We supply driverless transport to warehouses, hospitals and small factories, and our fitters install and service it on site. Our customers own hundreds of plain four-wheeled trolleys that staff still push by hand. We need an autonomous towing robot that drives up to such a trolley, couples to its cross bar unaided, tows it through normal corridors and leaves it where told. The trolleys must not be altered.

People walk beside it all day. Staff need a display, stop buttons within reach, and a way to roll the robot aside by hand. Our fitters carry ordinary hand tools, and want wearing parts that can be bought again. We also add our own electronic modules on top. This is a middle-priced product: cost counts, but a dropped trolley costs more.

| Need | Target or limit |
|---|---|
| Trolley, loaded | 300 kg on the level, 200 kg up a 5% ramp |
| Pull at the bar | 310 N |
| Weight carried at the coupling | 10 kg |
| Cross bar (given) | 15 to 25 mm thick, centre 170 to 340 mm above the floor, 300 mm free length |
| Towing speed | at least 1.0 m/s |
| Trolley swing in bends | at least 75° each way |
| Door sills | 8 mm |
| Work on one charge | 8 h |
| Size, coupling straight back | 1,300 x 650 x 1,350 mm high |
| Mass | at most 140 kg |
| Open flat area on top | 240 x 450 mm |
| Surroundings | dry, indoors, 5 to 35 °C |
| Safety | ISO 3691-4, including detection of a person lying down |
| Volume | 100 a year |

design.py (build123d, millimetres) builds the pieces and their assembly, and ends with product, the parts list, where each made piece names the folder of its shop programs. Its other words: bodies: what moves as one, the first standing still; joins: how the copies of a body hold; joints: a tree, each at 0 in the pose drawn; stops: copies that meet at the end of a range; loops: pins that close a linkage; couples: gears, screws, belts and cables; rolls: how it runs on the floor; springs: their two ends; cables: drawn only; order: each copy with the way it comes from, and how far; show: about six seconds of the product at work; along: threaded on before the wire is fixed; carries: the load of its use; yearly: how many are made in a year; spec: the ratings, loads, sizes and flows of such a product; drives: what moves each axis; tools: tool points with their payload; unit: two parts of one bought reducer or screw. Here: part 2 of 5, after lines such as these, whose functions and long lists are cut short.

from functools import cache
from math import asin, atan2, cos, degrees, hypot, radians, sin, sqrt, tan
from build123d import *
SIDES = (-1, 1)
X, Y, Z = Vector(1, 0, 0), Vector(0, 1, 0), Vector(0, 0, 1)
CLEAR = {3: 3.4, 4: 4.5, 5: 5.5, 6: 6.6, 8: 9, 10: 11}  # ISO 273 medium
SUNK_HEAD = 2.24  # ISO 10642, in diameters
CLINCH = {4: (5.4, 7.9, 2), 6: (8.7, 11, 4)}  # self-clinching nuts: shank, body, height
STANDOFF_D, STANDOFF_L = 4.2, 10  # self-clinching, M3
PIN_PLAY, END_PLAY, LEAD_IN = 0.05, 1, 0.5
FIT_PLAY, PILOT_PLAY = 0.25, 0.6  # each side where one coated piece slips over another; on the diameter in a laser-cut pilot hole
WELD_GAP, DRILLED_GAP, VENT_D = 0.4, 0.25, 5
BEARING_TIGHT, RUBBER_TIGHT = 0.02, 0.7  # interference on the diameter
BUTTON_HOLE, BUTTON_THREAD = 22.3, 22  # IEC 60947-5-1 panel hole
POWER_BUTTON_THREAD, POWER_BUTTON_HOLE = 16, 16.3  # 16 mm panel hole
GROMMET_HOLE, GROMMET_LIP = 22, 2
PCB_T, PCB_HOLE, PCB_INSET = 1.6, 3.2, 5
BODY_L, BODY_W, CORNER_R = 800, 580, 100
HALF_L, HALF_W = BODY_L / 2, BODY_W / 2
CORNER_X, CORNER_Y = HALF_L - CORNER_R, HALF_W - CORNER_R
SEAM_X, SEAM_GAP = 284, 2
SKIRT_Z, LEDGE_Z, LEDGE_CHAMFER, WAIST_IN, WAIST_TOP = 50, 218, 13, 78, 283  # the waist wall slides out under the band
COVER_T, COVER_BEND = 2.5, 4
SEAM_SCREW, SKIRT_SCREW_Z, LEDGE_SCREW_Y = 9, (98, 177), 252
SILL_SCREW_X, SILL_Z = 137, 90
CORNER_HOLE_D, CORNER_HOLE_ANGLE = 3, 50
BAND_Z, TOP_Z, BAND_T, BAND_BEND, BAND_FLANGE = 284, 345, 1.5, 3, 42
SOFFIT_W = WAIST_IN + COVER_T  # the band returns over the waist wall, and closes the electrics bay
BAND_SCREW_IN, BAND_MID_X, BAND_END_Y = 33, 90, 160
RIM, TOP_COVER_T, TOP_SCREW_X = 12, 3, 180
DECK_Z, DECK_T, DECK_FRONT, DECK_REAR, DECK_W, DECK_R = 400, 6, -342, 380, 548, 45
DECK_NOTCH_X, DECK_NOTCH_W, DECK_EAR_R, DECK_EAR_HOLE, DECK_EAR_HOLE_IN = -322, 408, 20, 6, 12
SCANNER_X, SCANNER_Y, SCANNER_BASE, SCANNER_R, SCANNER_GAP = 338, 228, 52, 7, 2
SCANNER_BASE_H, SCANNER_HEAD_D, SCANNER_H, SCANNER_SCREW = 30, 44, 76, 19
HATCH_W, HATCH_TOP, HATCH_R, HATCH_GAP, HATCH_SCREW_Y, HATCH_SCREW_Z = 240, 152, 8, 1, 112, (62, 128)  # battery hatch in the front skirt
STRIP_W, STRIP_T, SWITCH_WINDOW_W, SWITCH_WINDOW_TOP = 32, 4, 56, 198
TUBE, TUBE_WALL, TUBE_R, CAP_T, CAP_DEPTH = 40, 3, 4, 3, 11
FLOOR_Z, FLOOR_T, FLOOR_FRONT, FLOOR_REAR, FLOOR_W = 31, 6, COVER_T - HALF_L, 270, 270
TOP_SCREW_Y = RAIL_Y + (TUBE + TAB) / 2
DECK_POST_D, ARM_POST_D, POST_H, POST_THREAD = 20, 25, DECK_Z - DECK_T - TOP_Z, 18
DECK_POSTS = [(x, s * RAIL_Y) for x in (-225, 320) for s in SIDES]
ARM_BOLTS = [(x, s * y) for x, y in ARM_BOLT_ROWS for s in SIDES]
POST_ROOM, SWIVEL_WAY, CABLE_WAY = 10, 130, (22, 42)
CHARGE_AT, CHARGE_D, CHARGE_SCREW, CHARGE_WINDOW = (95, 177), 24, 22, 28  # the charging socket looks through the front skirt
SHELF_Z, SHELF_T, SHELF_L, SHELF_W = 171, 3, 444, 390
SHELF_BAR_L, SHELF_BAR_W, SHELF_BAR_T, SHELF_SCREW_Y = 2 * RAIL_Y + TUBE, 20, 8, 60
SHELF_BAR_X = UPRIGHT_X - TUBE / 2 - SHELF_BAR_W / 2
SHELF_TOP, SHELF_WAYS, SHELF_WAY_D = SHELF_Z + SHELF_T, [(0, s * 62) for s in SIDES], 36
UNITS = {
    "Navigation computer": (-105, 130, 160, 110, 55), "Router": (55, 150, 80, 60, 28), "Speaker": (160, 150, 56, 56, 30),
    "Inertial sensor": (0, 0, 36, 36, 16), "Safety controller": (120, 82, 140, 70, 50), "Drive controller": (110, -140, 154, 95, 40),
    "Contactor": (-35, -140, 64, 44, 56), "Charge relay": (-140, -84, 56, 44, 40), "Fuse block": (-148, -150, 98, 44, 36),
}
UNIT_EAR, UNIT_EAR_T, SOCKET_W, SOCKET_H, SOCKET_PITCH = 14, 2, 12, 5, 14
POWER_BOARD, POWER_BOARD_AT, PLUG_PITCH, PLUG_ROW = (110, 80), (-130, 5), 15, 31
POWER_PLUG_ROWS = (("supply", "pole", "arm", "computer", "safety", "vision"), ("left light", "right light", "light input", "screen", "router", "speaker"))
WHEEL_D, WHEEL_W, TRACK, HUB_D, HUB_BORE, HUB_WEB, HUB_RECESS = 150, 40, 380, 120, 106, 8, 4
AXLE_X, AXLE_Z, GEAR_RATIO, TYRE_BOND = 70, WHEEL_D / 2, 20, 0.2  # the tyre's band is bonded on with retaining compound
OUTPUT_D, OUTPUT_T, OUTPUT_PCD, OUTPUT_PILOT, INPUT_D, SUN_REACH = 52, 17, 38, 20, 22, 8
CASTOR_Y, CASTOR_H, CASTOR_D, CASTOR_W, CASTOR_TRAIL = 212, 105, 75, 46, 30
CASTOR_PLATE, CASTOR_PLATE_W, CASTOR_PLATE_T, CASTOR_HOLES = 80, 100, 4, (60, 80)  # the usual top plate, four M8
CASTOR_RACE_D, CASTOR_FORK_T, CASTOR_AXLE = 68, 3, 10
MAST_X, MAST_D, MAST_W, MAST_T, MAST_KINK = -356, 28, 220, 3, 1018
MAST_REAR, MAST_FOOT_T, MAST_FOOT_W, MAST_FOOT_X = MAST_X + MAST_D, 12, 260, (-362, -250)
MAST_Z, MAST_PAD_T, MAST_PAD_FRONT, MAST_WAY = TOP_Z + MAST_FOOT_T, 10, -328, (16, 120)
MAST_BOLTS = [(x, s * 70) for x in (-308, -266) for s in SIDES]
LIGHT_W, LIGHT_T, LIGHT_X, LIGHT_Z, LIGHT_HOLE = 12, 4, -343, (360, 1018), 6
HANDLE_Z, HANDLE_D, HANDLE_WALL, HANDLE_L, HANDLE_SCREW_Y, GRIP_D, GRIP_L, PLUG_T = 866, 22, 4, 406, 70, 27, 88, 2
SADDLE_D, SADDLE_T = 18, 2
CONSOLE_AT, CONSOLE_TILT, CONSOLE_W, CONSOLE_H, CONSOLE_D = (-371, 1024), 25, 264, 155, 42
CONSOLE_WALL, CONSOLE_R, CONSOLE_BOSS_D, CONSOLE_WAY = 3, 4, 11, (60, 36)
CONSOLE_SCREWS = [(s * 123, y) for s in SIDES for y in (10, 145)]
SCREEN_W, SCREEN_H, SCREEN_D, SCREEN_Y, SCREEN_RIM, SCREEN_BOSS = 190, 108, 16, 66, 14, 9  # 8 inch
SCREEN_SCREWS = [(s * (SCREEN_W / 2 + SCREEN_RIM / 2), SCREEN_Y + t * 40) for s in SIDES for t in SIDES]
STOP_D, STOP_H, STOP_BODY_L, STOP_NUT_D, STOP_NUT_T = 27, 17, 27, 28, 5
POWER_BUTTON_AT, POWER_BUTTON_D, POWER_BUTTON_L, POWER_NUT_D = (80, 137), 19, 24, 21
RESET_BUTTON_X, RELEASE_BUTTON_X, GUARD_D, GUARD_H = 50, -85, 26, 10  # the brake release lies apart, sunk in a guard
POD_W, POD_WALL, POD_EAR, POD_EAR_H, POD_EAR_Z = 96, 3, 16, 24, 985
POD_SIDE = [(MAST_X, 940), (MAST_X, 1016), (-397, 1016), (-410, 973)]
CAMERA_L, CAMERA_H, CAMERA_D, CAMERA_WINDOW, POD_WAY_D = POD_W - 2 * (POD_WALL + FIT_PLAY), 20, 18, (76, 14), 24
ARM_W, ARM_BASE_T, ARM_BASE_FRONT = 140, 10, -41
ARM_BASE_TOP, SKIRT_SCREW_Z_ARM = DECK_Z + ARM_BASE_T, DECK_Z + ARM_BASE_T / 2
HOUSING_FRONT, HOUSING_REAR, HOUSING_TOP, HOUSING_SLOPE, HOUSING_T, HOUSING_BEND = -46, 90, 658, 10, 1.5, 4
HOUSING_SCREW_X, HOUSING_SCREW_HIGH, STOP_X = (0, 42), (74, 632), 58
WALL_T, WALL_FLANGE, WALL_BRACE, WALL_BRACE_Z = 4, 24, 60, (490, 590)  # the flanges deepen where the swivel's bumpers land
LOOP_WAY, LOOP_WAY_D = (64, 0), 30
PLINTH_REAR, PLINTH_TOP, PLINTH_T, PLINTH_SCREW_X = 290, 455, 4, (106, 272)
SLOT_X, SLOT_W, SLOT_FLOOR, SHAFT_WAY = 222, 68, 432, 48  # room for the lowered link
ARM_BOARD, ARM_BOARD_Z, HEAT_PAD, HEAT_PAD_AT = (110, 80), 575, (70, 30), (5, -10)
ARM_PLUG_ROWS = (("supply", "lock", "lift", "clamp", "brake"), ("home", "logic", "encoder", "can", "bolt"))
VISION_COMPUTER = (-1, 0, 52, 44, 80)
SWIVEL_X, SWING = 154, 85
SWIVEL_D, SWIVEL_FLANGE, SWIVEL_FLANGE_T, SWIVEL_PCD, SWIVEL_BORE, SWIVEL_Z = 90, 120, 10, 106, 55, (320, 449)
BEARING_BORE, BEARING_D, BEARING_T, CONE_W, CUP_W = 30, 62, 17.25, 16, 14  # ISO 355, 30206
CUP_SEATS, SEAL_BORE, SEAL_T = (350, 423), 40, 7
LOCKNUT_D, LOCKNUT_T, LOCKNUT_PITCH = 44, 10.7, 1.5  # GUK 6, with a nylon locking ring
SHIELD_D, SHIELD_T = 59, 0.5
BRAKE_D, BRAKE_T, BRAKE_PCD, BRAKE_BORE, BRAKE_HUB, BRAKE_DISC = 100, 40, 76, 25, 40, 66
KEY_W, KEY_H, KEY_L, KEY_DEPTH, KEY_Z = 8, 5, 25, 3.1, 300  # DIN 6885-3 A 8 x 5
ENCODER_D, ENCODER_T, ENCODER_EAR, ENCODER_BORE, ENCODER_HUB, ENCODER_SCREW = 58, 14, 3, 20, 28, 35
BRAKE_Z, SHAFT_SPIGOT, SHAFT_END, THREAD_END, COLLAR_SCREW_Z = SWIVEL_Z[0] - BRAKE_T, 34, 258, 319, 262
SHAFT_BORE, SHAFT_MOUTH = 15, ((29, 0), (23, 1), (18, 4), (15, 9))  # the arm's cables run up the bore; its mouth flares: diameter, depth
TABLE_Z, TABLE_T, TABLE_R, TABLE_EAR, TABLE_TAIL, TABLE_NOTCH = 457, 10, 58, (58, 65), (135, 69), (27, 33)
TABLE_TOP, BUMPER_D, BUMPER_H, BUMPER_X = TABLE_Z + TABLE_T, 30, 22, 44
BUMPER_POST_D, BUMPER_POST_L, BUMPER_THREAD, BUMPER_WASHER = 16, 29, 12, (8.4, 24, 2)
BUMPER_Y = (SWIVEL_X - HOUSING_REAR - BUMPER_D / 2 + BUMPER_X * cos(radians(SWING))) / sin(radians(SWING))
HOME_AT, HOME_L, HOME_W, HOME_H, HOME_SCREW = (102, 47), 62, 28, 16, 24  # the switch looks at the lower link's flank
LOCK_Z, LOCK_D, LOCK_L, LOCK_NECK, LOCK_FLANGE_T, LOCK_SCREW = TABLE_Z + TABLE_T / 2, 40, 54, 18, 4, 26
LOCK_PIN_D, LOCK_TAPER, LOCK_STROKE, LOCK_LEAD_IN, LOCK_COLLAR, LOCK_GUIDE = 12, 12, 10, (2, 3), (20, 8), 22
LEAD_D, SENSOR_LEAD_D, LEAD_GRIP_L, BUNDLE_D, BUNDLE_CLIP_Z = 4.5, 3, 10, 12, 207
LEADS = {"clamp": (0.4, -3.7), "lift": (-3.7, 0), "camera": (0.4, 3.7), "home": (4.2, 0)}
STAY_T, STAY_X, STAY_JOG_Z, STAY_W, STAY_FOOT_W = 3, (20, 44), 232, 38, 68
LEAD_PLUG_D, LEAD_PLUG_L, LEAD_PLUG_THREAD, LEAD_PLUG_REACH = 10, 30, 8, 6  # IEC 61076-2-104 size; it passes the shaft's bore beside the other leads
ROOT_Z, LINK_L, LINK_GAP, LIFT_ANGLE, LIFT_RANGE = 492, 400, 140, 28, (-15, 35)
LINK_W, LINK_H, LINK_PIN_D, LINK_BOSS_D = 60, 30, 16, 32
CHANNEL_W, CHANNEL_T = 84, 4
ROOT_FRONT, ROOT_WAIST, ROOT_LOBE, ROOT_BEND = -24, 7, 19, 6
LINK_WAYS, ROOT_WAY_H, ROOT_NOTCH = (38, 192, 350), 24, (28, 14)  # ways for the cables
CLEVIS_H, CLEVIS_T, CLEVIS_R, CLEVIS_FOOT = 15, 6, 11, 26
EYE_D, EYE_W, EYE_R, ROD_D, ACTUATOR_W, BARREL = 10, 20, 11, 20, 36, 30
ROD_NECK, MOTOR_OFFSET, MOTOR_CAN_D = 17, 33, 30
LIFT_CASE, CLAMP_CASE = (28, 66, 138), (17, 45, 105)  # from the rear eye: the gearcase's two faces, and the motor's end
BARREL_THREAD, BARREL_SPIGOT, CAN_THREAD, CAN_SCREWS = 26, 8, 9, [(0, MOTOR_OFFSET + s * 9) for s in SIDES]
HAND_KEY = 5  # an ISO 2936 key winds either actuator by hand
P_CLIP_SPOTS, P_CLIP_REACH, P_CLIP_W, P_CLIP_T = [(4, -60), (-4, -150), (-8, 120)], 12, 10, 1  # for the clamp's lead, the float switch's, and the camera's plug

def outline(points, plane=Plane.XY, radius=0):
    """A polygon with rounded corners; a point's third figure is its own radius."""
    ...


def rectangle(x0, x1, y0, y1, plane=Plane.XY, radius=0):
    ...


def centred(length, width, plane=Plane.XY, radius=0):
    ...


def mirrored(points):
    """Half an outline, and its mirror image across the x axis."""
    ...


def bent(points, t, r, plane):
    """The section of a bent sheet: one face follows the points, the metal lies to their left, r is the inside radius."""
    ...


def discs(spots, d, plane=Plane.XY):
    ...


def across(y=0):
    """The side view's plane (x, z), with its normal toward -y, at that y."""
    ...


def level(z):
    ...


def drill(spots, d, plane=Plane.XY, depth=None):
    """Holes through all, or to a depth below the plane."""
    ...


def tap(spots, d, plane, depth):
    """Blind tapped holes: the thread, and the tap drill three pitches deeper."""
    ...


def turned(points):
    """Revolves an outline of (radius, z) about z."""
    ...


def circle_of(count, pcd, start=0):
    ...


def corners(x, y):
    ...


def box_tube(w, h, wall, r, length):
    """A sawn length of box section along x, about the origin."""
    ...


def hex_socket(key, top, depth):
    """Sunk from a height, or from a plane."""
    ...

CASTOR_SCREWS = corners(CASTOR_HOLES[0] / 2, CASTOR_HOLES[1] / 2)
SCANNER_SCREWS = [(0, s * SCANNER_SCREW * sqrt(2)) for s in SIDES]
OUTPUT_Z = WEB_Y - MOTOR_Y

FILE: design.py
def make_gearbox_output():
    with BuildPart() as flange:
        extrude(discs([(0, 0)], OUTPUT_D, level(OUTPUT_Z)), amount=-OUTPUT_T)
        extrude(discs([(0, 0)], OUTPUT_PILOT - PIN_PLAY, level(OUTPUT_Z)), amount=4)
        drill(circle_of(6, OUTPUT_PCD), 6, level(OUTPUT_Z), 12)
        drill([(0, 0)], INPUT_D + 0.1, level(OUTPUT_Z - OUTPUT_T + SUN_REACH + 0.1), OUTPUT_T)
    return flange.part


def make_wheel_hub():
    """A cup that reaches back over the gearbox; z = 0 is the face that seats on its output flange."""
    out, back, r = HUB_WEB + HUB_RECESS, HUB_WEB + HUB_RECESS - WHEEL_W, HUB_D / 2
    with BuildPart() as hub:
        turned([(OUTPUT_PILOT / 2 + LEAD_IN, 0), (HUB_BORE / 2, 0, 0.4), (HUB_BORE / 2, back), (r - 1, back), (r, back + 1), (r, out - 1), (r - 1, out),
                (HUB_BORE / 2, out), (HUB_BORE / 2, HUB_WEB, 0.4), (OUTPUT_PILOT / 2, HUB_WEB), (OUTPUT_PILOT / 2, LEAD_IN)])
        drill(circle_of(6, OUTPUT_PCD), CLEAR[6])
    return hub.part


def make_tyre():
    bore = (HUB_D + TYRE_BOND) / 2
    with BuildPart() as tyre:
        turned([(bore, -WHEEL_W / 2), (WHEEL_D / 2, -WHEEL_W / 2, 4), (WHEEL_D / 2, WHEEL_W / 2, 4), (bore, WHEEL_W / 2)])
    return tyre.part


# A castor's plate and fork share one origin: the floor under its kingpin; the wheel's is its own centre.
def make_castor_plate():
    with BuildPart() as plate:
        extrude(centred(CASTOR_PLATE, CASTOR_PLATE_W, level(CASTOR_H), 8), amount=-CASTOR_PLATE_T)
        extrude(discs([(0, 0)], CASTOR_RACE_D, level(CASTOR_H - CASTOR_PLATE_T)), amount=-6)
        extrude(discs([(0, 0)], 16, level(CASTOR_H)), amount=-20)
        drill(CASTOR_SCREWS, CLEAR[8])
    return plate.part


def make_castor_fork():
    top, axle, gap = CASTOR_H - CASTOR_PLATE_T - 6.1, CASTOR_D / 2, CASTOR_W / 2 + 0.5
    leg = [(-18, top - 8), (CASTOR_TRAIL - 9, axle - 11, 8), (CASTOR_TRAIL + 14, axle - 11, 8), (20, top - 8)]
    with BuildPart() as fork:
        extrude(discs([(0, 0)], CASTOR_RACE_D, level(top)), amount=-12)
        drill([(0, 0)], 16.1, level(top), 10)
        extrude(outline(leg, across(-gap)), amount=CASTOR_FORK_T)
        extrude(outline(leg, across(gap)), amount=-CASTOR_FORK_T)
        extrude(discs([(CASTOR_TRAIL, axle)], CASTOR_AXLE, Plane.XZ), amount=gap + CASTOR_FORK_T + 4, both=True)
    return fork.part


def make_castor_wheel():
    r, half = CASTOR_D / 2, CASTOR_W / 2
    with BuildPart() as wheel:
        turned([(CASTOR_AXLE / 2 + 0.03, -half), (r, -half, 2), (r, half, 2), (CASTOR_AXLE / 2 + 0.03, half)])
    return wheel.part


# ================================================================ electronics
def unit_screws(x, y, length, *_):
    return [(x + s * (length + UNIT_EAR) / 2, y) for s in SIDES]


def board_screws(size, at=(0, 0)):
    return [(at[0] + x, at[1] + y) for x, y in corners(size[0] / 2 - PCB_INSET, size[1] / 2 - PCB_INSET)]


def board_plugs(rows):
    """A board's sockets by name: one row along each long edge."""
    return {name: ((k - (len(row) - 1) / 2) * PLUG_PITCH, s * PLUG_ROW) for s, row in zip(SIDES, rows) for k, name in enumerate(row)}


UNIT_SCREWS = [spot for unit in UNITS.values() for spot in unit_screws(*unit)]
POWER_PLUGS, ARM_PLUGS = board_plugs(POWER_PLUG_ROWS), board_plugs(ARM_PLUG_ROWS)


def make_shelf():
    with BuildPart() as shelf:
        extrude(centred(SHELF_L, SHELF_W, radius=10), amount=SHELF_T)
        drill(corners(SHELF_BAR_X, SHELF_SCREW_Y), CLEAR[5])
        drill(UNIT_SCREWS, CLINCH[4][0])
        drill(board_screws(POWER_BOARD, POWER_BOARD_AT), STANDOFF_D)
        drill(SHELF_WAYS, SHELF_WAY_D)
    return shelf.part


def socket_row(length):
    count = int(length // SOCKET_PITCH)
    return [(k - (count - 1) / 2) * SOCKET_PITCH for k in range(count)]


def make_unit(x, y, length, width, height):
    """A bought control unit: a case on two ears, with a row of keyed sockets on top, and cooling ribs if it is wide."""
    with BuildPart() as unit:
        extrude(centred(length, width, radius=3), amount=height)
        extrude(centred(length + 2 * UNIT_EAR, width / 2, radius=3), amount=UNIT_EAR_T)
        drill(unit_screws(0, 0, length), CLEAR[4])
        with Locations(*[(at, 0, height) for at in socket_row(length)]):
            Box(SOCKET_W, SOCKET_W, 2 * SOCKET_H)
        for rib in range(SOCKET_PITCH, int(width / 2) - 20, 8):
            with Locations(*[(0, s * (rib + 10), height) for s in SIDES]):
                Box(length, 4, 12, mode=Mode.SUBTRACT)
    return unit.part


def bare_board(size):
    with BuildPart() as board:
        extrude(centred(*size), amount=PCB_T)
        drill(board_screws(size), PCB_HOLE)
    return board.part


def make_power_board():
    return bare_board(POWER_BOARD)


def make_arm_board():
    return bare_board(ARM_BOARD)


def make_scanner():
    neck, r = SCANNER_BASE_H, SCANNER_HEAD_D / 2
    with BuildPart() as scanner:
        with BuildSketch():
            RectangleRounded(SCANNER_BASE, SCANNER_BASE, SCANNER_R, rotation=45)
        extrude(amount=neck)
        turned([(0, neck), (r, neck), (r, neck + 6), (r - 3, neck + 8), (r, SCANNER_H - 8), (r, SCANNER_H, 3), (0, SCANNER_H)])
        drill(SCANNER_SCREWS, CLEAR[4])
    return scanner.part


# ================================================================ covers
COVER_LINE = [(0, SKIRT_Z), (0, LEDGE_Z - LEDGE_CHAMFER), (LEDGE_CHAMFER, LEDGE_Z), (WAIST_IN, LEDGE_Z), (WAIST_IN, WAIST_TOP)]  # set in, height
SIDE_END, END_START = SEAM_X - SEAM_GAP / 2, SEAM_X + SEAM_GAP / 2
SIDE_SCREW_X, END_SCREW_X, BAND_SCREW_Y = SEAM_X - SEAM_SCREW, SEAM_X + SEAM_SCREW, HALF_W - BAND_SCREW_IN
SIDE_SKIRT_SCREWS = [(s * SIDE_SCREW_X, z) for s in SIDES for z in SKIRT_SCREW_Z] + [(s * SILL_SCREW_X, SILL_Z) for s in SIDES]
END_SKIRT_SCREWS = [(END_SCREW_X, z) for z in SKIRT_SCREW_Z]
SIDE_BAND_SCREWS = [(s * x, BAND_SCREW_Y) for s in SIDES for x in (BAND_MID_X, SIDE_SCREW_X)]
END_BAND_SCREWS = [(x, s * y) for s in SIDES for x, y in ((END_SCREW_X, BAND_SCREW_Y), (HALF_L - BAND_SCREW_IN, BAND_END_Y))]
BAND_SCREWS = [(s * x, s * y) for spots in (SIDE_BAND_SCREWS, END_BAND_SCREWS) for s in SIDES for x, y in spots]
SCANNER_OPENING = SCANNER_BASE + 2 * SCANNER_GAP


def cover_section(out, plane):
    """Skirt, chamfer, ledge and waist wall, with the skirt standing at out."""
    return bent([(out - inset, z) for inset, z in COVER_LINE], COVER_T, COVER_BEND, plane)


def make_side_panel():
    with BuildPart() as panel:
        extrude(cover_section(HALF_W, Plane.YZ), amount=SIDE_END, both=True)
        drill(SIDE_SKIRT_SCREWS, CLEAR[4], Plane.XZ)
        drill([(s * SIDE_SCREW_X, LEDGE_SCREW_Y) for s in SIDES], CLEAR[4])
    return panel.part


def make_end_cover():
    with BuildPart() as cover:
        extrude(cover_section(HALF_L, Plane.XZ), amount=-CORNER_Y)
        revolve(cover_section(CORNER_R, Plane((CORNER_X, CORNER_Y, 0), X, -Y)), Axis((CORNER_X, CORNER_Y, 0), Z), 90)
        extrude(cover_section(HALF_W, Plane.YZ.offset(END_START)), amount=CORNER_X - END_START)
        out = Vector(*circle_of(1, 2, CORNER_HOLE_ANGLE)[0])
        drill([(0, 0)], CORNER_HOLE_D, Plane(Vector(CORNER_X, CORNER_Y, SILL_Z) + out * (CORNER_R + 1), z_dir=out), 2 * COVER_T)
        mirror(about=Plane.XZ)
        drill(END_SKIRT_SCREWS, CLEAR[4], Plane.XZ)
        drill([(END_SCREW_X, s * LEDGE_SCREW_Y) for s in SIDES], CLEAR[4])
        with BuildSketch(level(LEDGE_Z + 1)):
            with Locations((SCANNER_X, SCANNER_Y)):
                RectangleRounded(SCANNER_OPENING, SCANNER_OPENING, SCANNER_R + SCANNER_GAP, rotation=45)
        extrude(amount=-3 * COVER_T, mode=Mode.SUBTRACT)
    return cover.part


def hatch_notch(low):
    """Half of the way for the battery and, above it, of the window for the main switch: (y, z, radius) from its foot."""
    hatch, window = HATCH_W / 2, SWITCH_WINDOW_W / 2
    return [(hatch, low, 0), (hatch, HATCH_TOP, HATCH_R), (window, HATCH_TOP, HATCH_R), (window, SWITCH_WINDOW_TOP, HATCH_R)]


def make_front_cover():
    """The end cover's shell, notched, and opened for the charging socket"""
    half = hatch_notch(FLOOR_Z)
    with BuildPart() as cover:
        add(make_end_cover())
        extrude(outline(half + [(-y, z, r) for y, z, r in reversed(half)], Plane.YZ.offset(HALF_L)), amount=-COVER_T, mode=Mode.SUBTRACT)
        drill([(-CHARGE_AT[0], CHARGE_AT[1])], CHARGE_WINDOW, Plane.YZ.offset(HALF_L), COVER_T)
    return cover.part


HATCH_SCREWS = [(s * HATCH_SCREW_Y, z) for s in SIDES for z in HATCH_SCREW_Z]


def make_battery_hatch():
    half, top = HATCH_W / 2 - HATCH_GAP, HATCH_TOP - HATCH_GAP
    with BuildPart() as hatch:
        extrude(outline([(-half, SKIRT_Z, 2), (half, SKIRT_Z, 2), (half, top), (-half, top)], Plane.YZ.offset(-HALF_L), HATCH_R - HATCH_GAP), amount=COVER_T)
        drill(HATCH_SCREWS, CLEAR[4], Plane.YZ)
    return hatch.part


def make_side_band():
    line = [(HALF_W - SOFFIT_W, BAND_Z), (HALF_W, BAND_Z), (HALF_W, TOP_Z), (HALF_W - BAND_FLANGE, TOP_Z)]
    with BuildPart() as band:
        extrude(bent(line, BAND_T, BAND_BEND, Plane.YZ), amount=SIDE_END, both=True)
        drill(SIDE_BAND_SCREWS, CLINCH[4][0], level(TOP_Z), BAND_T)
    return band.part


def end_plan(width, z):
    """A strip of that width round the end of the body, inside its outline."""
    return bent([(END_START, -HALF_W), (HALF_L, -HALF_W), (HALF_L, HALF_W), (END_START, HALF_W)], width, CORNER_R - width, level(z))


def make_end_band():
    with BuildPart() as band:
        extrude(end_plan(BAND_T, BAND_Z + BAND_T), amount=TOP_Z - 2 * BAND_T - BAND_Z)
    return band.part


def make_band_soffit():
    with BuildPart() as soffit:
        extrude(end_plan(SOFFIT_W, BAND_Z), amount=BAND_T)
    return soffit.part


def make_band_flange():
    with BuildPart() as flange:
        extrude(end_plan(BAND_FLANGE, TOP_Z), amount=-BAND_T)
        drill(END_BAND_SCREWS, CLINCH[4][0])
    return flange.part


def make_top_cover():
    x, y, r = HALF_L - RIM, HALF_W - RIM, CORNER_R - RIM
    notch_x, notch_y = MAST_FOOT_X[1] + 2, MAST_FOOT_W / 2 + 2
    with BuildPart() as cover:
        extrude(outline(mirrored([(notch_x, notch_y, 8), (-x, notch_y, 3), (-x, y, r), (x, y, r)])), amount=TOP_COVER_T)
        drill(BAND_SCREWS, CLEAR[4])
        drill(corners(TOP_SCREW_X, TOP_SCREW_Y), CLEAR[5])
        drill(DECK_POSTS, DECK_POST_D + POST_ROOM)
        drill(ARM_BOLTS, ARM_POST_D + POST_ROOM)
        drill([(SWIVEL_X, 0)], SWIVEL_WAY)
        drill([CABLE_WAY], GROMMET_HOLE)
    return cover.part


def make_deck():
    y, notch = DECK_W / 2, DECK_NOTCH_W / 2
    with BuildPart() as deck:
        extrude(outline(mirrored([(DECK_NOTCH_X, notch, 6), (DECK_FRONT, notch, 10), (DECK_FRONT, y, DECK_EAR_R), (DECK_REAR, y, DECK_R)])), amount=-DECK_T)
        with Locations(*DECK_POSTS):
            CounterSinkHole(CLEAR[6] / 2, SUNK_HEAD * 6 / 2, counter_sink_angle=90)  # ISO 10642 M6
        drill(ARM_BOLTS, CLEAR[10])
        drill([(SWIVEL_X, 0)], SWIVEL_WAY)
        extrude(rectangle(LOOP_WAY[0] - LOOP_WAY_D * 0.6, SWIVEL_X, -LOOP_WAY_D * 0.6, LOOP_WAY_D * 0.6, radius=10), amount=-DECK_T, mode=Mode.SUBTRACT)
        drill([CABLE_WAY], GROMMET_HOLE + 6)
        drill([(DECK_FRONT + DECK_EAR_HOLE_IN, s * (y - DECK_EAR_HOLE_IN)) for s in SIDES], DECK_EAR_HOLE)
    return deck.part


# ================================================================ mast and console
def on_console(up):
    """A point of the console's back, seen from the side."""
    return CONSOLE_AT[0] + up * sin(radians(CONSOLE_TILT)), CONSOLE_AT[1] + up * cos(radians(CONSOLE_TILT))


def under_console(x):
    return CONSOLE_AT[1] + (x - CONSOLE_AT[0]) / tan(radians(CONSOLE_TILT))


SKIN_HALF = MAST_W / 2 - MAST_T
HEAD_LINE = [(MAST_REAR, MAST_Z), (MAST_REAR, MAST_KINK), on_console(CONSOLE_H)]
POD_SCREWS = [(s * (POD_W + POD_EAR) / 2, POD_EAR_Z) for s in SIDES]
HANDLE_SCREWS = [(s * HANDLE_SCREW_Y, HANDLE_Z) for s in SIDES]
LIGHT_HOLE_Z = LIGHT_Z[0] + 20


def make_mast_foot():
    with BuildPart() as foot:
        extrude(rectangle(*MAST_FOOT_X, -MAST_FOOT_W / 2, MAST_FOOT_W / 2, radius=6), amount=MAST_FOOT_T)
        drill(MAST_BOLTS, CLEAR[8])
        with BuildSketch():
            with Locations((MAST_X + MAST_D / 2, 0)):
                SlotOverall(MAST_WAY[1], MAST_WAY[0], rotation=90)
        extrude(amount=MAST_FOOT_T, mode=Mode.SUBTRACT)
    return foot.part


def make_mast_side():
    with BuildPart() as side:
        extrude(outline(HEAD_LINE + [on_console(0), (MAST_X, MAST_KINK), (MAST_X, MAST_Z)], Plane.XZ), amount=MAST_T / 2, both=True)
        drill([(LIGHT_X, LIGHT_HOLE_Z)], LIGHT_HOLE, Plane.XZ)
    return side.part


def make_mast_front():
    face = Plane.YZ.offset(MAST_X)
    with BuildPart() as skin:
        extrude(rectangle(-SKIN_HALF, SKIN_HALF, MAST_Z, under_console(MAST_X), face), amount=MAST_T)
        drill(POD_SCREWS, CLINCH[4][0], face)
        drill([(0, POD_EAR_Z)], POD_WAY_D, face)
    return skin.part


def make_mast_back():
    """Leans back above the kink, and ends where its inner face meets the console's back."""
    kink, top = Vector(*HEAD_LINE[1]), Vector(*HEAD_LINE[2])
    way = (top - kink).normalized()
    end = top - way * (MAST_T / tan(radians(CONSOLE_TILT) - asin(way.X)))
    with BuildPart() as skin:
        extrude(bent([*HEAD_LINE[:2], (end.X, end.Y)], MAST_T, 2 * MAST_T, Plane.XZ), amount=SKIN_HALF, both=True)
        drill(HANDLE_SCREWS, CLINCH[6][0], Plane.YZ)
    return skin.part


# The console's pieces: x across, y up its face, z out of it; z = 0 is the rear face of its back.
def console_outline(inset, z):
    return rectangle(inset - CONSOLE_W / 2, CONSOLE_W / 2 - inset, inset, CONSOLE_H - inset, level(z), CONSOLE_R + CONSOLE_WALL - inset)


STOP_OUT = (CONSOLE_D + MAST_T - CONSOLE_WALL) / 2
SCREEN_SEAT = CONSOLE_D - CONSOLE_WALL - SCREEN_BOSS
SCREEN_SOCKET = (20, SCREEN_Y + 40, CONSOLE_D - SCREEN_D - SOCKET_H)
CONSOLE_BUTTONS = [POWER_BUTTON_AT] + [(x, POWER_BUTTON_AT[1]) for x in (RESET_BUTTON_X, RELEASE_BUTTON_X)]


def make_console_back():
    with BuildPart() as back:
        extrude(console_outline(0, 0), amount=MAST_T)
        drill(CONSOLE_SCREWS, CLEAR[4])
        extrude(rectangle(-CONSOLE_WAY[0] / 2, CONSOLE_WAY[0] / 2, SCREEN_Y - CONSOLE_WAY[1] / 2, SCREEN_Y + CONSOLE_WAY[1], radius=8), amount=MAST_T, mode=Mode.SUBTRACT)
    return back.part


def make_console_shell():
    inside = CONSOLE_D - CONSOLE_WALL
    with BuildPart() as shell:
        extrude(console_outline(0, MAST_T), amount=CONSOLE_D - MAST_T)
        fillet(shell.edges().group_by(Axis.Z)[-1], CONSOLE_WALL)
        extrude(console_outline(CONSOLE_WALL, MAST_T), amount=inside - MAST_T, mode=Mode.SUBTRACT)
        extrude(discs(CONSOLE_SCREWS, CONSOLE_BOSS_D + 4, level(MAST_T)), amount=inside - MAST_T)
        extrude(discs(SCREEN_SCREWS, 8, level(inside)), amount=-SCREEN_BOSS)
        drill(CONSOLE_SCREWS, 5, level(MAST_T + 10), 10)
        drill(SCREEN_SCREWS, 2.3, level(inside), SCREEN_BOSS)
        extrude(centred(SCREEN_W + 1, SCREEN_H + 1, Plane((0, SCREEN_Y, inside)), 3), amount=CONSOLE_WALL, mode=Mode.SUBTRACT)
        drill([(0, STOP_OUT)], BUTTON_HOLE, across(CONSOLE_H - CONSOLE_WALL), CONSOLE_WALL)
        drill(CONSOLE_BUTTONS, POWER_BUTTON_HOLE)
    return shell.part


def make_touchscreen():
    with BuildPart() as screen:
        extrude(centred(SCREEN_W, SCREEN_H, Plane((0, SCREEN_Y, CONSOLE_D)), 3), amount=-SCREEN_D)
        extrude(centred(SCREEN_W + 2 * SCREEN_RIM, SCREEN_H - 14, Plane((0, SCREEN_Y, SCREEN_SEAT)), 3), amount=-1.5)
        drill(SCREEN_SCREWS, CLEAR[3])
        with Locations(SCREEN_SOCKET):
            Box(16, SOCKET_W, 2 * SOCKET_H, align=(Align.CENTER, Align.MIN, Align.CENTER))
    return screen.part


def make_stop_button():
    r, thread = STOP_D / 2, BUTTON_THREAD / 2
    with BuildPart() as button:
        turned([(0, -STOP_BODY_L), (thread - 1, -STOP_BODY_L), (thread - 1, -11), (thread, -11), (thread, 0), (r - 1, 0), (r - 1, 3), (r - 4, 3),
                (r - 4, 7), (r, 7), (r, STOP_H, 6), (0, STOP_H)])
    return button.part


def make_power_button():
    r, thread = POWER_BUTTON_D / 2, POWER_BUTTON_THREAD / 2
    with BuildPart() as button:
        turned([(0, -POWER_BUTTON_L), (thread - 1, -POWER_BUTTON_L), (thread - 1, -11), (thread, -11), (thread, 0), (r, 0), (r - 1, 2), (r - 3, 2), (r - 3, 1.5), (0, 1.5)])
    return button.part


def make_release_button():
    """Only a finger put into its guard presses it, and it springs back."""
    r, thread = GUARD_D / 2, POWER_BUTTON_THREAD / 2
    with BuildPart() as button:
        turned([(0, -POWER_BUTTON_L), (thread - 1, -POWER_BUTTON_L), (thread - 1, -11), (thread, -11), (thread, 0), (r, 0), (r, GUARD_H, 1), (r - 2.5, GUARD_H), (r - 3.5, 2),
                (thread - 1, 2), (thread - 1, 4, 1), (0, 4)])
    return button.part


def pod_face(k):
    """The inside of the pod's upper (2) or lower (3) face, with z pointing out."""
    a, b = (Vector(p[0], 0, p[1]) for p in (POD_SIDE[k], POD_SIDE[(k + 1) % len(POD_SIDE)]))
    out = Y.cross((b - a).normalized())
    return Plane(a + (b - a) * (0.42 if k == 2 else 0.52) - out * POD_WALL, Y, out)


CAMERA_PLANES = [pod_face(2), pod_face(3)]
CAMERA_SCREWS = [(p.X, p.Z) for p in (plane.offset(-CAMERA_D / 2).origin for plane in CAMERA_PLANES)]

def make_camera_pod():
    with BuildPart() as pod:
        extrude(outline(POD_SIDE, Plane.XZ), amount=POD_W / 2, both=True)
        offset(amount=-POD_WALL, openings=pod.faces().sort_by(Axis.X)[-1], kind=Kind.INTERSECTION)
        for s in SIDES:
            extrude(rectangle(s * POD_W / 2, s * (POD_W / 2 + POD_EAR), POD_EAR_Z - POD_EAR_H / 2, POD_EAR_Z + POD_EAR_H / 2, Plane.YZ.offset(MAST_X)), amount=-POD_WALL)
        drill(POD_SCREWS, CLEAR[4], Plane.YZ)
        drill(CAMERA_SCREWS, CLEAR[3], Plane.XZ)
        for plane in CAMERA_PLANES:
            extrude(centred(*CAMERA_WINDOW, plane, 4), amount=POD_WALL, mode=Mode.SUBTRACT)
    return pod.part


def make_depth_camera():
    with BuildPart() as camera:
        extrude(rectangle(-CAMERA_H / 2, CAMERA_H / 2, -CAMERA_D, 0, Plane.YZ, 4), amount=CAMERA_L / 2, both=True)
        drill([(x, 0) for x in (-26, -8, 26)], 8, depth=1)  # lenses
        for s in SIDES:
            drill([(0, 0)], 3, Plane((s * CAMERA_L / 2, 0, -CAMERA_D / 2), z_dir=s * X), 7)
    return camera.part


def make_light_strip():
    with BuildPart() as strip:
        extrude(outline([(-LIGHT_W / 2, 0), (LIGHT_W / 2, 0), (LIGHT_W / 2, LIGHT_T, 2), (-LIGHT_W / 2, LIGHT_T, 2)]), amount=LIGHT_Z[1] - LIGHT_Z[0])
    return strip.part


def make_handle():
    with BuildPart() as handle:
        extrude(discs([(0, 0)], HANDLE_D, Plane.XZ), amount=HANDLE_L / 2, both=True)
        drill([(0, 0)], HANDLE_D - 2 * HANDLE_WALL, Plane.XZ)
        drill([(s * HANDLE_SCREW_Y, 0) for s in SIDES], CLEAR[6], Plane.YZ)
    return handle.part


def make_handle_saddle():
    with BuildPart() as saddle:
        turned([(CLEAR[6] / 2, 0), (SADDLE_D / 2, 0), (SADDLE_D / 2, HANDLE_D / 2), (CLEAR[6] / 2, HANDLE_D / 2)])
        drill([(0, SADDLE_T + HANDLE_D / 2)], HANDLE_D, Plane.XZ)
    return saddle.part


def make_grip():
    bore = (HANDLE_D - RUBBER_TIGHT) / 2
    with BuildPart() as grip:
        turned([(bore, 0), (GRIP_D / 2, 0, 1.5), (GRIP_D / 2, GRIP_L, 1.5), (bore, GRIP_L)])
    return grip.part


def make_handle_plug():
    bore = (HANDLE_D + RUBBER_TIGHT) / 2 - HANDLE_WALL
    with BuildPart() as plug:
        turned([(0, -14), (bore - 1, -14), (bore, -13), (bore, 0), (HANDLE_D / 2 - 1, 0), (HANDLE_D / 2 - 1, PLUG_T, 1), (0, PLUG_T)])
        hex_socket(6, PLUG_T, 5)
    return plug.part


# ================================================================ arm base, housing and plinth
HOUSING_IN = ARM_W / 2 - HOUSING_T
WALL_HALF, PLINTH_IN = HOUSING_IN - FIT_PLAY, ARM_W / 2 - PLINTH_T - FIT_PLAY
SWIVEL_SCREWS = [(SWIVEL_X + x, y) for x, y in circle_of(6, SWIVEL_PCD, 30)]
HOUSING_SCREWS = [(x, SKIRT_SCREW_Z_ARM) for x in HOUSING_SCREW_X] + [HOUSING_SCREW_HIGH]
PLINTH_SCREWS = [(x, SKIRT_SCREW_Z_ARM) for x in PLINTH_SCREW_X]
VISION_SCREWS = [(VISION_COMPUTER[0], VISION_COMPUTER[1] + x) for x, _ in unit_screws(0, 0, VISION_COMPUTER[2])]
EDGE_THREAD, LOCK_SCREWS = 9, [(s * LOCK_SCREW, 0) for s in SIDES]


def make_arm_base():
    end = PLINTH_REAR - PLINTH_T - END_PLAY
    edge = [(ARM_BASE_FRONT, WALL_HALF, 5), (HOUSING_REAR, WALL_HALF), (HOUSING_REAR, PLINTH_IN), (end, PLINTH_IN)]
    with BuildPart() as base:
        extrude(outline(mirrored(edge), level(DECK_Z)), amount=ARM_BASE_T)
        drill([(SWIVEL_X, 0)], SWIVEL_D + PILOT_PLAY)
        drill(SWIVEL_SCREWS, 6)
        drill(ARM_BOLTS, CLEAR[10])
        drill(VISION_SCREWS, 4)
        drill([CABLE_WAY], GROMMET_HOLE + 6)
        drill([LOOP_WAY], LOOP_WAY_D)
        for spots, half in ((HOUSING_SCREWS[:2], WALL_HALF), (PLINTH_SCREWS, PLINTH_IN)):
            for s in SIDES:
                tap([(-s * x, z) for x, z in spots], 4, Plane((0, s * half, 0), -s * X, s * Y), EDGE_THREAD)
    return base.part


def make_housing_wall():
    """The housing's rear wall; the swivel's bumpers stop against it, and it takes the side load of the lock's neck."""
    front, slim, top = HOUSING_REAR - WALL_BRACE, HOUSING_REAR - WALL_FLANGE, HOUSING_TOP - HOUSING_T
    line = [(front, -WALL_HALF), (HOUSING_REAR, -WALL_HALF), (HOUSING_REAR, WALL_HALF), (front, WALL_HALF)]
    flange = [(front, ARM_BASE_TOP), (HOUSING_REAR, ARM_BASE_TOP), (HOUSING_REAR, top), (slim, top), (slim, WALL_BRACE_Z[1]), (front, WALL_BRACE_Z[0])]
    with BuildPart() as wall:
        extrude(bent(line, WALL_T, WALL_T, level(ARM_BASE_TOP)), amount=top - ARM_BASE_TOP)
        extrude(outline(flange, Plane.XZ), amount=ARM_W, both=True, mode=Mode.INTERSECT)
        drill([HOUSING_SCREW_HIGH], 4, Plane.XZ)
        drill(board_screws(ARM_BOARD, (0, ARM_BOARD_Z)), STANDOFF_D, Plane.YZ)
        drill([(0, LOCK_Z)], LOCK_NECK, Plane.YZ)
        drill([(y, LOCK_Z) for y, _ in LOCK_SCREWS], 5, Plane.YZ)
    return wall.part


HOUSING_FOOT = DECK_Z + 0.5
HOUSING_LINE = [(HOUSING_REAR, HOUSING_TOP), (HOUSING_FRONT + (HOUSING_TOP - HOUSING_FOOT) * tan(radians(HOUSING_SLOPE)), HOUSING_TOP), (HOUSING_FRONT, HOUSING_FOOT)]


def make_housing_cover():
    """The top and the sloping front."""
    with BuildPart() as cover:
        extrude(bent(HOUSING_LINE, HOUSING_T, HOUSING_BEND, Plane.XZ), amount=HOUSING_IN, both=True)
        drill([(STOP_X, 0)], BUTTON_HOLE, level(HOUSING_TOP), HOUSING_T)
    return cover.part


def make_housing_side():
    rear, brow, toe = HOUSING_LINE
    with BuildPart() as side:
        extrude(outline([rear, (*brow, HOUSING_BEND + HOUSING_T), toe, (HOUSING_REAR, HOUSING_FOOT)], Plane.XZ), amount=HOUSING_T / 2, both=True)
        drill(HOUSING_SCREWS, CLEAR[4], Plane.XZ)
    return side.part


def make_thermal_pad():
    """Leads the motor bridges' heat from the back of the arm board into the housing's wall."""
    with BuildPart() as pad:
        extrude(centred(*HEAT_PAD), amount=WALL_T - STANDOFF_L)  # 7 thick before it is squeezed
    return pad.part


def make_plinth():
    half, end = ARM_W / 2, PLINTH_REAR - PLINTH_T
    line = [(half, DECK_Z), (half, PLINTH_TOP), (-half, PLINTH_TOP), (-half, DECK_Z)]
    with BuildPart() as plinth:
        extrude(bent(line, PLINTH_T, PLINTH_T, Plane.YZ.offset(HOUSING_REAR)), amount=end - HOUSING_REAR)
        extrude(rectangle(SLOT_X, end + 20, -SLOT_W / 2, SLOT_W / 2, level(PLINTH_TOP), 6), amount=-PLINTH_T, mode=Mode.SUBTRACT)
        drill([(SWIVEL_X, 0)], SHAFT_WAY)
        drill(PLINTH_SCREWS, CLEAR[4], Plane.XZ)
    return plinth.part


def make_plinth_end():
    half, slot = ARM_W / 2, SLOT_W / 2
    edge = [(half, DECK_Z), (half, PLINTH_TOP, 2 * PLINTH_T), (slot, PLINTH_TOP), (slot, SLOT_FLOOR, 6)]
    with BuildPart() as end:
        extrude(outline(edge + [(-p[0], *p[1:]) for p in reversed(edge)], Plane.YZ.offset(PLINTH_REAR)), amount=-PLINTH_T)
    return end.part


# ================================================================ swivel, about its own axis
SHAFT_SHOULDER, NUT_SEAT = CUP_SEATS[1] + BEARING_T, CUP_SEATS[0] - BEARING_T
BRAKE_SCREWS, BRAKE_THREAD, BRAKE_SEAT = circle_of(4, BRAKE_PCD, 45), 12, BRAKE_Z + 2
THREAD_TOP = NUT_SEAT + 2
CUP_SEAT_D, CONE_SEAT_D = BEARING_D - BEARING_TIGHT, BEARING_BORE + BEARING_TIGHT  # M6 and m5; the lower cone is on js5, so that the nut can set it


def make_swivel_housing():
    (bottom, top), r, seat, flange = SWIVEL_Z, SWIVEL_D / 2, CUP_SEAT_D / 2, ARM_BASE_TOP
    with BuildPart() as housing:
        turned([(seat + 1, bottom), (r - 1, bottom), (r, bottom + 1), (r, flange), (SWIVEL_FLANGE / 2, flange), (SWIVEL_FLANGE / 2, flange + SWIVEL_FLANGE_T),
                (r, flange + SWIVEL_FLANGE_T), (r, top - 1), (r - 1, top), (seat + 1, top), (seat, top - 1), (seat, CUP_SEATS[1]),
                (SWIVEL_BORE / 2, CUP_SEATS[1]), (SWIVEL_BORE / 2, CUP_SEATS[0]), (seat, CUP_SEATS[0]), (seat, bottom + 1)])
        drill([(x - SWIVEL_X, y) for x, y in SWIVEL_SCREWS], CLEAR[6])
        tap(BRAKE_SCREWS, 5, Plane((0, 0, bottom), X, -Z), BRAKE_THREAD)
    return housing.part


def make_swivel_shaft():
    """Hollow. From the top: spigot for the turntable, seal land, two bearing seats, M30 x 1.5, keyed brake seat, encoder stub."""
    seat, stub, brake, land, bore = BEARING_BORE / 2, ENCODER_BORE / 2, BRAKE_BORE / 2, SEAL_BORE / 2, SHAFT_BORE / 2
    with BuildPart() as shaft:
        turned([(bore, SHAFT_END + 1), (bore + 1, SHAFT_END), (stub - LEAD_IN, SHAFT_END), (stub, SHAFT_END + LEAD_IN), (stub, BRAKE_SEAT), (brake - LEAD_IN, BRAKE_SEAT), (brake, BRAKE_SEAT + LEAD_IN),
                (brake, THREAD_END), (seat - 1, THREAD_END), (seat, THREAD_END + 1), (seat, CUP_SEATS[1]), (CONE_SEAT_D / 2, CUP_SEATS[1] + 1), (CONE_SEAT_D / 2, SHAFT_SHOULDER),
                (land - 1, SHAFT_SHOULDER), (land, SHAFT_SHOULDER + 1), (land, TABLE_Z), (SHAFT_SPIGOT / 2, TABLE_Z), (SHAFT_SPIGOT / 2, TABLE_TOP - 2), (SHAFT_SPIGOT / 2 - 2, TABLE_TOP),
                *[(d / 2, TABLE_TOP - depth) for d, depth in SHAFT_MOUTH]])
        with BuildSketch(Plane.YZ.offset(brake - KEY_DEPTH)):
            with Locations((0, KEY_Z)):
                SlotOverall(KEY_L, KEY_W, rotation=90)
        extrude(amount=KEY_W, mode=Mode.SUBTRACT)
    return shaft.part


def make_key():
    with BuildPart() as key:
        with BuildSketch(Plane.YZ.offset(BRAKE_BORE / 2 - KEY_DEPTH)):
            SlotOverall(KEY_L, KEY_W, rotation=90)
        extrude(amount=KEY_H)
    return key.part


# The bearing's rings: z = 0 is the cup's back, and the raceway widens toward +z.
RACEWAY = (24.8, 28.3)


def make_bearing_cup():
    with BuildPart() as cup:
        turned([(RACEWAY[0], 0), (BEARING_D / 2, 0, 1), (BEARING_D / 2, CUP_W), (RACEWAY[1], CUP_W)])
    return cup.part


def make_bearing_cone():
    low, taper = BEARING_T - CONE_W, (RACEWAY[1] - RACEWAY[0]) / CUP_W
    with BuildPart() as cone:
        turned([(BEARING_BORE / 2, low), (RACEWAY[0] + low * taper - 0.03, low), (RACEWAY[1] - 0.03, CUP_W), (SEAL_BORE / 2 + 2, CUP_W),
                (SEAL_BORE / 2 + 2, BEARING_T), (BEARING_BORE / 2, BEARING_T, 1)])
    return cone.part


def make_grease_shield():
    """Clamped under the lower cone, with its rim on the cup: it keeps the grease off the brake. z = 0 is the locknut's face."""
    bore, step, rim, cup = BEARING_BORE / 2, LOCKNUT_D / 2 + 2, SHIELD_D / 2, SHIELD_T + BEARING_T - CUP_W - 0.1
    with BuildPart() as shield:
        turned([(bore, 0), (step, 0), (rim, cup - 2), (rim, cup), (rim - SHIELD_T, cup), (rim - SHIELD_T, cup - 2 + SHIELD_T), (step, SHIELD_T), (bore, SHIELD_T)])
    return shield.part


def make_locknut():
    """A socket turns it from below, by its four slots; the nylon ring is in its neck."""
    neck = LOCKNUT_D / 2 - 3
    with BuildPart() as nut:
        turned([(BEARING_BORE / 2, 0), (neck, 0, 1), (neck, 3), (LOCKNUT_D / 2, 3), (LOCKNUT_D / 2, LOCKNUT_T), (BEARING_BORE / 2, LOCKNUT_T)])
        with PolarLocations(LOCKNUT_D / 2, 4):
            Box(5, 5, 3 * LOCKNUT_T, mode=Mode.SUBTRACT)
    return nut.part


ENCODER_SCREWS = [(0, s * ENCODER_SCREW) for s in SIDES]


def make_brake_body():
    hub, disc = BRAKE_HUB / 2 + 0.5, BRAKE_DISC / 2 + 0.5
    with BuildPart() as body:
        turned([(hub, 0), (BRAKE_D / 2, 0, 2), (BRAKE_D / 2, BRAKE_T), (hub, BRAKE_T), (hub, BRAKE_T - 4.9), (disc, BRAKE_T - 4.9), (disc, BRAKE_T - 12.1), (hub, BRAKE_T - 12.1)])
        drill(BRAKE_SCREWS, CLEAR[5])
        drill(ENCODER_SCREWS, 3, level(8), 8)
    return body.part


def make_brake_disc():
    bore, hub, disc = BRAKE_BORE / 2, BRAKE_HUB / 2, BRAKE_DISC / 2
    with BuildPart() as rotor:
        turned([(bore, 6), (hub, 6), (hub, BRAKE_T - 12), (disc, BRAKE_T - 12), (disc, BRAKE_T - 5), (bore, BRAKE_T - 5)])
        extrude(rectangle(0, bore + KEY_H - KEY_DEPTH + 0.2, -KEY_W / 2, KEY_W / 2), amount=BRAKE_T, mode=Mode.SUBTRACT)
    return rotor.part


def make_encoder_body():
    with BuildPart() as body:
        extrude(discs([(0, 0)], ENCODER_D), amount=-ENCODER_T)
        extrude(centred(14, 2 * ENCODER_SCREW + 10, radius=4), amount=-ENCODER_EAR)
        drill([(0, 0)], ENCODER_HUB + 0.1)
        drill(ENCODER_SCREWS, CLEAR[3])
    return body.part


def make_encoder_hub():
    with BuildPart() as hub:
        turned([(ENCODER_BORE / 2, SHAFT_END), (ENCODER_HUB / 2, SHAFT_END), (ENCODER_HUB / 2, BRAKE_Z), (ENCODER_BORE / 2, BRAKE_Z)])
        drill([(0, COLLAR_SCREW_Z)], 3, Plane.YZ.offset(ENCODER_HUB), ENCODER_HUB)
    return hub.part


def bolt_half(depth):
    """Half the width of the shot bolt, that far inside the rim; drawn back, it clears the rim by the end play."""
    return LOCK_PIN_D / 2 - (depth + END_PLAY) * tan(radians(LOCK_TAPER))


def make_turntable():
    """Its ears meet the housing's wall when a bumper has been squeezed by 3. Its rim is the bolt's track over the whole swing."""
    (lead, flare), floor = LOCK_LEAD_IN, LOCK_STROKE + END_PLAY
    notch = [(-TABLE_R - lead, bolt_half(lead) + 2 * flare), (lead - TABLE_R, bolt_half(lead) + PIN_PLAY), (floor - TABLE_R, bolt_half(floor) + PIN_PLAY, 1.5)]
    (ear_x, ear_y), (tail_x, tail_y), (notch_x, notch_y) = TABLE_EAR, TABLE_TAIL, TABLE_NOTCH
    edge = [(0, -TABLE_R), (BUMPER_X, -ear_y, 20), (ear_x, -ear_y, 10), (ear_x, -notch_y, 5), (notch_x, -notch_y, 2), (notch_x, notch_y, 2),
            (tail_x, notch_y, 5), (tail_x, tail_y, 5), (ear_x + 28, tail_y, 20), (BUMPER_X, ear_y, 20), (0, TABLE_R)]
    with BuildPart() as table:
        with BuildSketch():
            Circle(TABLE_R)
            split(bisect_by=Plane.YZ, keep=Keep.BOTTOM)
            add(outline(edge))
        extrude(amount=TABLE_T)
        drill([(0, 0)], SHAFT_SPIGOT + WELD_GAP)
        drill([(BUMPER_X, s * BUMPER_Y) for s in SIDES], BUMPER_POST_D + DRILLED_GAP)
        extrude(outline(mirrored(notch)), amount=TABLE_T, dir=Z, mode=Mode.SUBTRACT)
        drill([(HOME_AT[0] + s * HOME_SCREW, HOME_AT[1]) for s in SIDES], 4)
    return table.part


def make_bumper_post():
    """Ends 3 inside the turntable, and is plug welded from below; the screw in its top only keeps the ring on."""
    with BuildPart() as post:
        Cylinder(BUMPER_POST_D / 2, BUMPER_POST_L)
        tap([(0, 0)], 8, level(BUMPER_POST_L / 2), BUMPER_THREAD)
    return post.part


def make_home_switch():
    with BuildPart() as switch:
        extrude(centred(HOME_L, HOME_W, radius=4), amount=HOME_H)
        drill([(s * HOME_SCREW, 0) for s in SIDES], CLEAR[4])
    return switch.part


# The lock's two parts: z points at the swivel from the inside of the housing's wall.
def make_lock_solenoid():
    collar_d, collar_l = LOCK_COLLAR
    with BuildPart() as solenoid:
        turned([(0, -LOCK_L), (LOCK_D / 2, -LOCK_L, 2), (LOCK_D / 2, 0), ((LOCK_NECK - PIN_PLAY) / 2, 0), ((LOCK_NECK - PIN_PLAY) / 2, WALL_T - LEAD_IN), (0, WALL_T - LEAD_IN)])
        extrude(centred(2 * LOCK_SCREW + 12, LOCK_D / 2, radius=5), amount=-LOCK_FLANGE_T)
        drill([(0, 0)], LOCK_PIN_D + PIN_PLAY, level(WALL_T), WALL_T + LOCK_GUIDE)
        drill([(0, 0)], collar_d + PIN_PLAY, level(-LOCK_GUIDE), collar_l + LOCK_STROKE)
        drill(LOCK_SCREWS, CLEAR[5])
    return solenoid.part


def make_lock_pin():
    (collar_d, collar_l), r, clear = LOCK_COLLAR, LOCK_PIN_D / 2, SWIVEL_X - TABLE_R - END_PLAY - HOUSING_REAR + WALL_T
    with BuildPart() as pin:
        turned([(0, -LOCK_GUIDE - collar_l), (collar_d / 2, -LOCK_GUIDE - collar_l), (collar_d / 2, -LOCK_GUIDE), (r, -LOCK_GUIDE), (r, clear),
                (bolt_half(LOCK_STROKE - END_PLAY), clear + LOCK_STROKE, 0.5), (0, clear + LOCK_STROKE)])
    return pin.part


LEAD_GRIP_TOP, STAY_LIP_X = TABLE_TOP - SHAFT_MOUTH[-1][1], BUNDLE_D / 2 + P_CLIP_T
STAY_SCREWS = [(x, y) for x, y in BRAKE_SCREWS if x > 0]


def make_lead_grip():
    with BuildPart() as grip:
        extrude(discs([(0, 0)], SHAFT_BORE + RUBBER_TIGHT), amount=-LEAD_GRIP_L)
        for name, spot in LEADS.items():
            drill([spot], SENSOR_LEAD_D if name == "home" else LEAD_D)
    return grip.part


def make_lead_stay():
    """Hangs on the brake's two rear screws, and reaches round the encoder to the swivel's axis."""
    (toe, back), foot = STAY_X, BUNDLE_CLIP_Z - P_CLIP_W
    line = [(STAY_LIP_X + STAY_T, foot), (STAY_LIP_X + STAY_T, STAY_JOG_Z), (back, STAY_JOG_Z), (back, BRAKE_Z), (toe, BRAKE_Z)]
    half = [(STAY_W / 2, foot, 3), (STAY_W / 2, STAY_JOG_Z + 4 * STAY_T, 6), (STAY_FOOT_W / 2, BRAKE_Z - 4 * STAY_T, 6), (STAY_FOOT_W / 2, BRAKE_Z)]
    with BuildPart() as stay:
        extrude(bent(line, STAY_T, STAY_T, Plane.XZ), amount=STAY_FOOT_W / 2, both=True)
        extrude(outline(half + [(-p[0], *p[1:]) for p in reversed(half)], Plane.YZ), amount=back, dir=X, mode=Mode.INTERSECT)
        drill([(0, 0)], ENCODER_D + 2 * END_PLAY, level(BRAKE_Z), STAY_T)
        drill(STAY_SCREWS, CLEAR[5])
        drill([(P_CLIP_REACH, BUNDLE_CLIP_Z)], 4, Plane.YZ)
    return stay.part


# ================================================================ root, links and actuators
def channel(front, depth, bottom, top, bend=CHANNEL_T):
    """The 84 channel of root and post, open to the rear."""
    half = CHANNEL_W / 2
    extrude(bent([(front + depth, half), (front, half), (front, -half), (front + depth, -half)], CHANNEL_T, bend, level(bottom)), amount=top - bottom)


def root_notch(grown, x):
    """The arch at the foot of the root's web, which the leads pass."""
    half, foot, r = ROOT_NOTCH[0] / 2 + grown, TABLE_TOP - ROOT_Z, 6 + grown
    top = foot + ROOT_NOTCH[1] + grown
    return outline([(-half, foot), (half, foot), (half, top, r), (-half, top, r)], Plane.YZ.offset(x))


def make_root_bracket():
    """The origin is the lower pin."""
    foot, top, lobe = TABLE_TOP - ROOT_Z, LINK_GAP + ROOT_LOBE, ROOT_LOBE
    cheek = [(ROOT_FRONT, foot), (lobe, foot), (lobe, 10, 15), (ROOT_WAIST, 28, 20), (ROOT_WAIST, LINK_GAP - 26, 15), (lobe, LINK_GAP - 12, 15), (lobe, top, 16), (ROOT_FRONT, top)]
    with BuildPart() as root:
        channel(ROOT_FRONT, lobe - ROOT_FRONT, foot, top, ROOT_BEND)
        extrude(outline(cheek, Plane.XZ), amount=CHANNEL_W, both=True, mode=Mode.INTERSECT)
        drill([(0, 0), (0, LINK_GAP)], LINK_PIN_D, Plane.XZ)
        drill([(0, ROOT_WAY_H)], GROMMET_HOLE, Plane.YZ)
        extrude(root_notch(0, ROOT_FRONT), amount=CHANNEL_T, dir=X, mode=Mode.SUBTRACT)
    return root.part


def make_notch_trim():
    lip = GROMMET_LIP
    with BuildPart() as trim:
        extrude(root_notch(lip, ROOT_FRONT - lip), amount=CHANNEL_T + 2 * lip, dir=X)
        extrude(root_notch(2 * lip, ROOT_FRONT), amount=CHANNEL_T, dir=X, mode=Mode.SUBTRACT)
        extrude(root_notch(0, ROOT_FRONT), amount=CHANNEL_T, dir=X)
        extrude(root_notch(-lip, ROOT_FRONT - lip), amount=CHANNEL_T + 2 * lip, dir=X, mode=Mode.SUBTRACT)
    return trim.part


LINK_SAWN = LINK_L - 10
LINK_BOSSES = [(s * LINK_L / 2, 0) for s in SIDES]


def coped_link():
    box_tube(LINK_W, LINK_H, TUBE_WALL, TUBE_R, LINK_SAWN)
    drill(LINK_BOSSES, LINK_BOSS_D, Plane.XZ)


def make_lower_link():
    with BuildPart() as link:
        coped_link()
        drill([(s - LINK_L / 2, 0) for s in LINK_WAYS], GROMMET_HOLE, level(LINK_H / 2), TUBE_WALL)
    return link.part


def make_upper_link():
    with BuildPart() as link:
        coped_link()
        drill([(0, 0)], VENT_D, level(TUBE_WALL - LINK_H / 2), TUBE_WALL)
    return link.part


def make_clevis_lug():
    with BuildPart() as lug:
        extrude(outline([(-CLEVIS_FOOT / 2, -CLEVIS_H), (CLEVIS_FOOT / 2, -CLEVIS_H), (CLEVIS_R, CLEVIS_R, 10), (-CLEVIS_R, CLEVIS_R, 10)], Plane.XZ), amount=CLEVIS_T / 2, both=True)
        drill([(0, 0)], EYE_D, Plane.XZ)
    return lug.part


# An actuator lies along x from its rear eye, with its motor toward +z.
LIFT_SOCKET = Plane((LIFT_CASE[0], ACTUATOR_W / 2 - 7, MOTOR_OFFSET), Y, -X)  # keyed sockets for the leads
CLAMP_SOCKET = Plane((CLAMP_CASE[2], 0, MOTOR_OFFSET), Y, X)


def make_actuator_gearcase(stations, socket=None):
    front, rear, _ = stations
    with BuildPart() as case:
        extrude(rectangle(-EYE_R, front + 5, -EYE_R, EYE_R, Plane.XZ, EYE_R - 1), amount=EYE_W / 2, both=True)
        extrude(rectangle(-ACTUATOR_W / 2, ACTUATOR_W / 2, -BARREL / 2 - 1, MOTOR_OFFSET + MOTOR_CAN_D / 2 + 1, Plane.YZ.offset(front), 12), amount=rear - front)
        drill([(0, 0)], EYE_D, Plane.XZ)
        drill([(0, 0)], ROD_D + 0.1, Plane.YZ.offset(rear), BARREL_SPIGOT + 4)
        drill([(0, 0)], BARREL_THREAD, Plane.YZ.offset(rear), BARREL_SPIGOT + 2)
        drill(CAN_SCREWS, CLEAR[3], Plane.YZ)
        hex_socket(HAND_KEY, Plane((front, 0, MOTOR_OFFSET), Y, -X), 8)
        if socket:
            drill([(0, 0)], LEAD_PLUG_THREAD, socket, LEAD_PLUG_REACH + 2)
    return case.part


def make_actuator_motor(stations, socket=None):
    _, face, end = stations
    with BuildPart() as motor:
        extrude(discs([(0, MOTOR_OFFSET)], MOTOR_CAN_D, Plane.YZ.offset(face)), amount=end - face)
        fillet(motor.edges().group_by(Axis.X)[-1], 4)
        drill(CAN_SCREWS, 3, Plane.YZ.offset(face + CAN_THREAD), CAN_THREAD)
        if socket:
            drill([(0, 0)], LEAD_PLUG_THREAD, socket, LEAD_PLUG_REACH + 2)
    return motor.part


def make_actuator_barrel(stations, closed):
    face = stations[1]
    with BuildPart() as barrel:
        extrude(centred(BARREL, BARREL, Plane.YZ.offset(face), 10), amount=closed - ROD_NECK - face)
        extrude(discs([(0, 0)], BARREL_THREAD, Plane.YZ.offset(face)), amount=-BARREL_SPIGOT)
        drill([(0, 0)], ROD_D + 0.1, Plane.YZ)
    return barrel.part
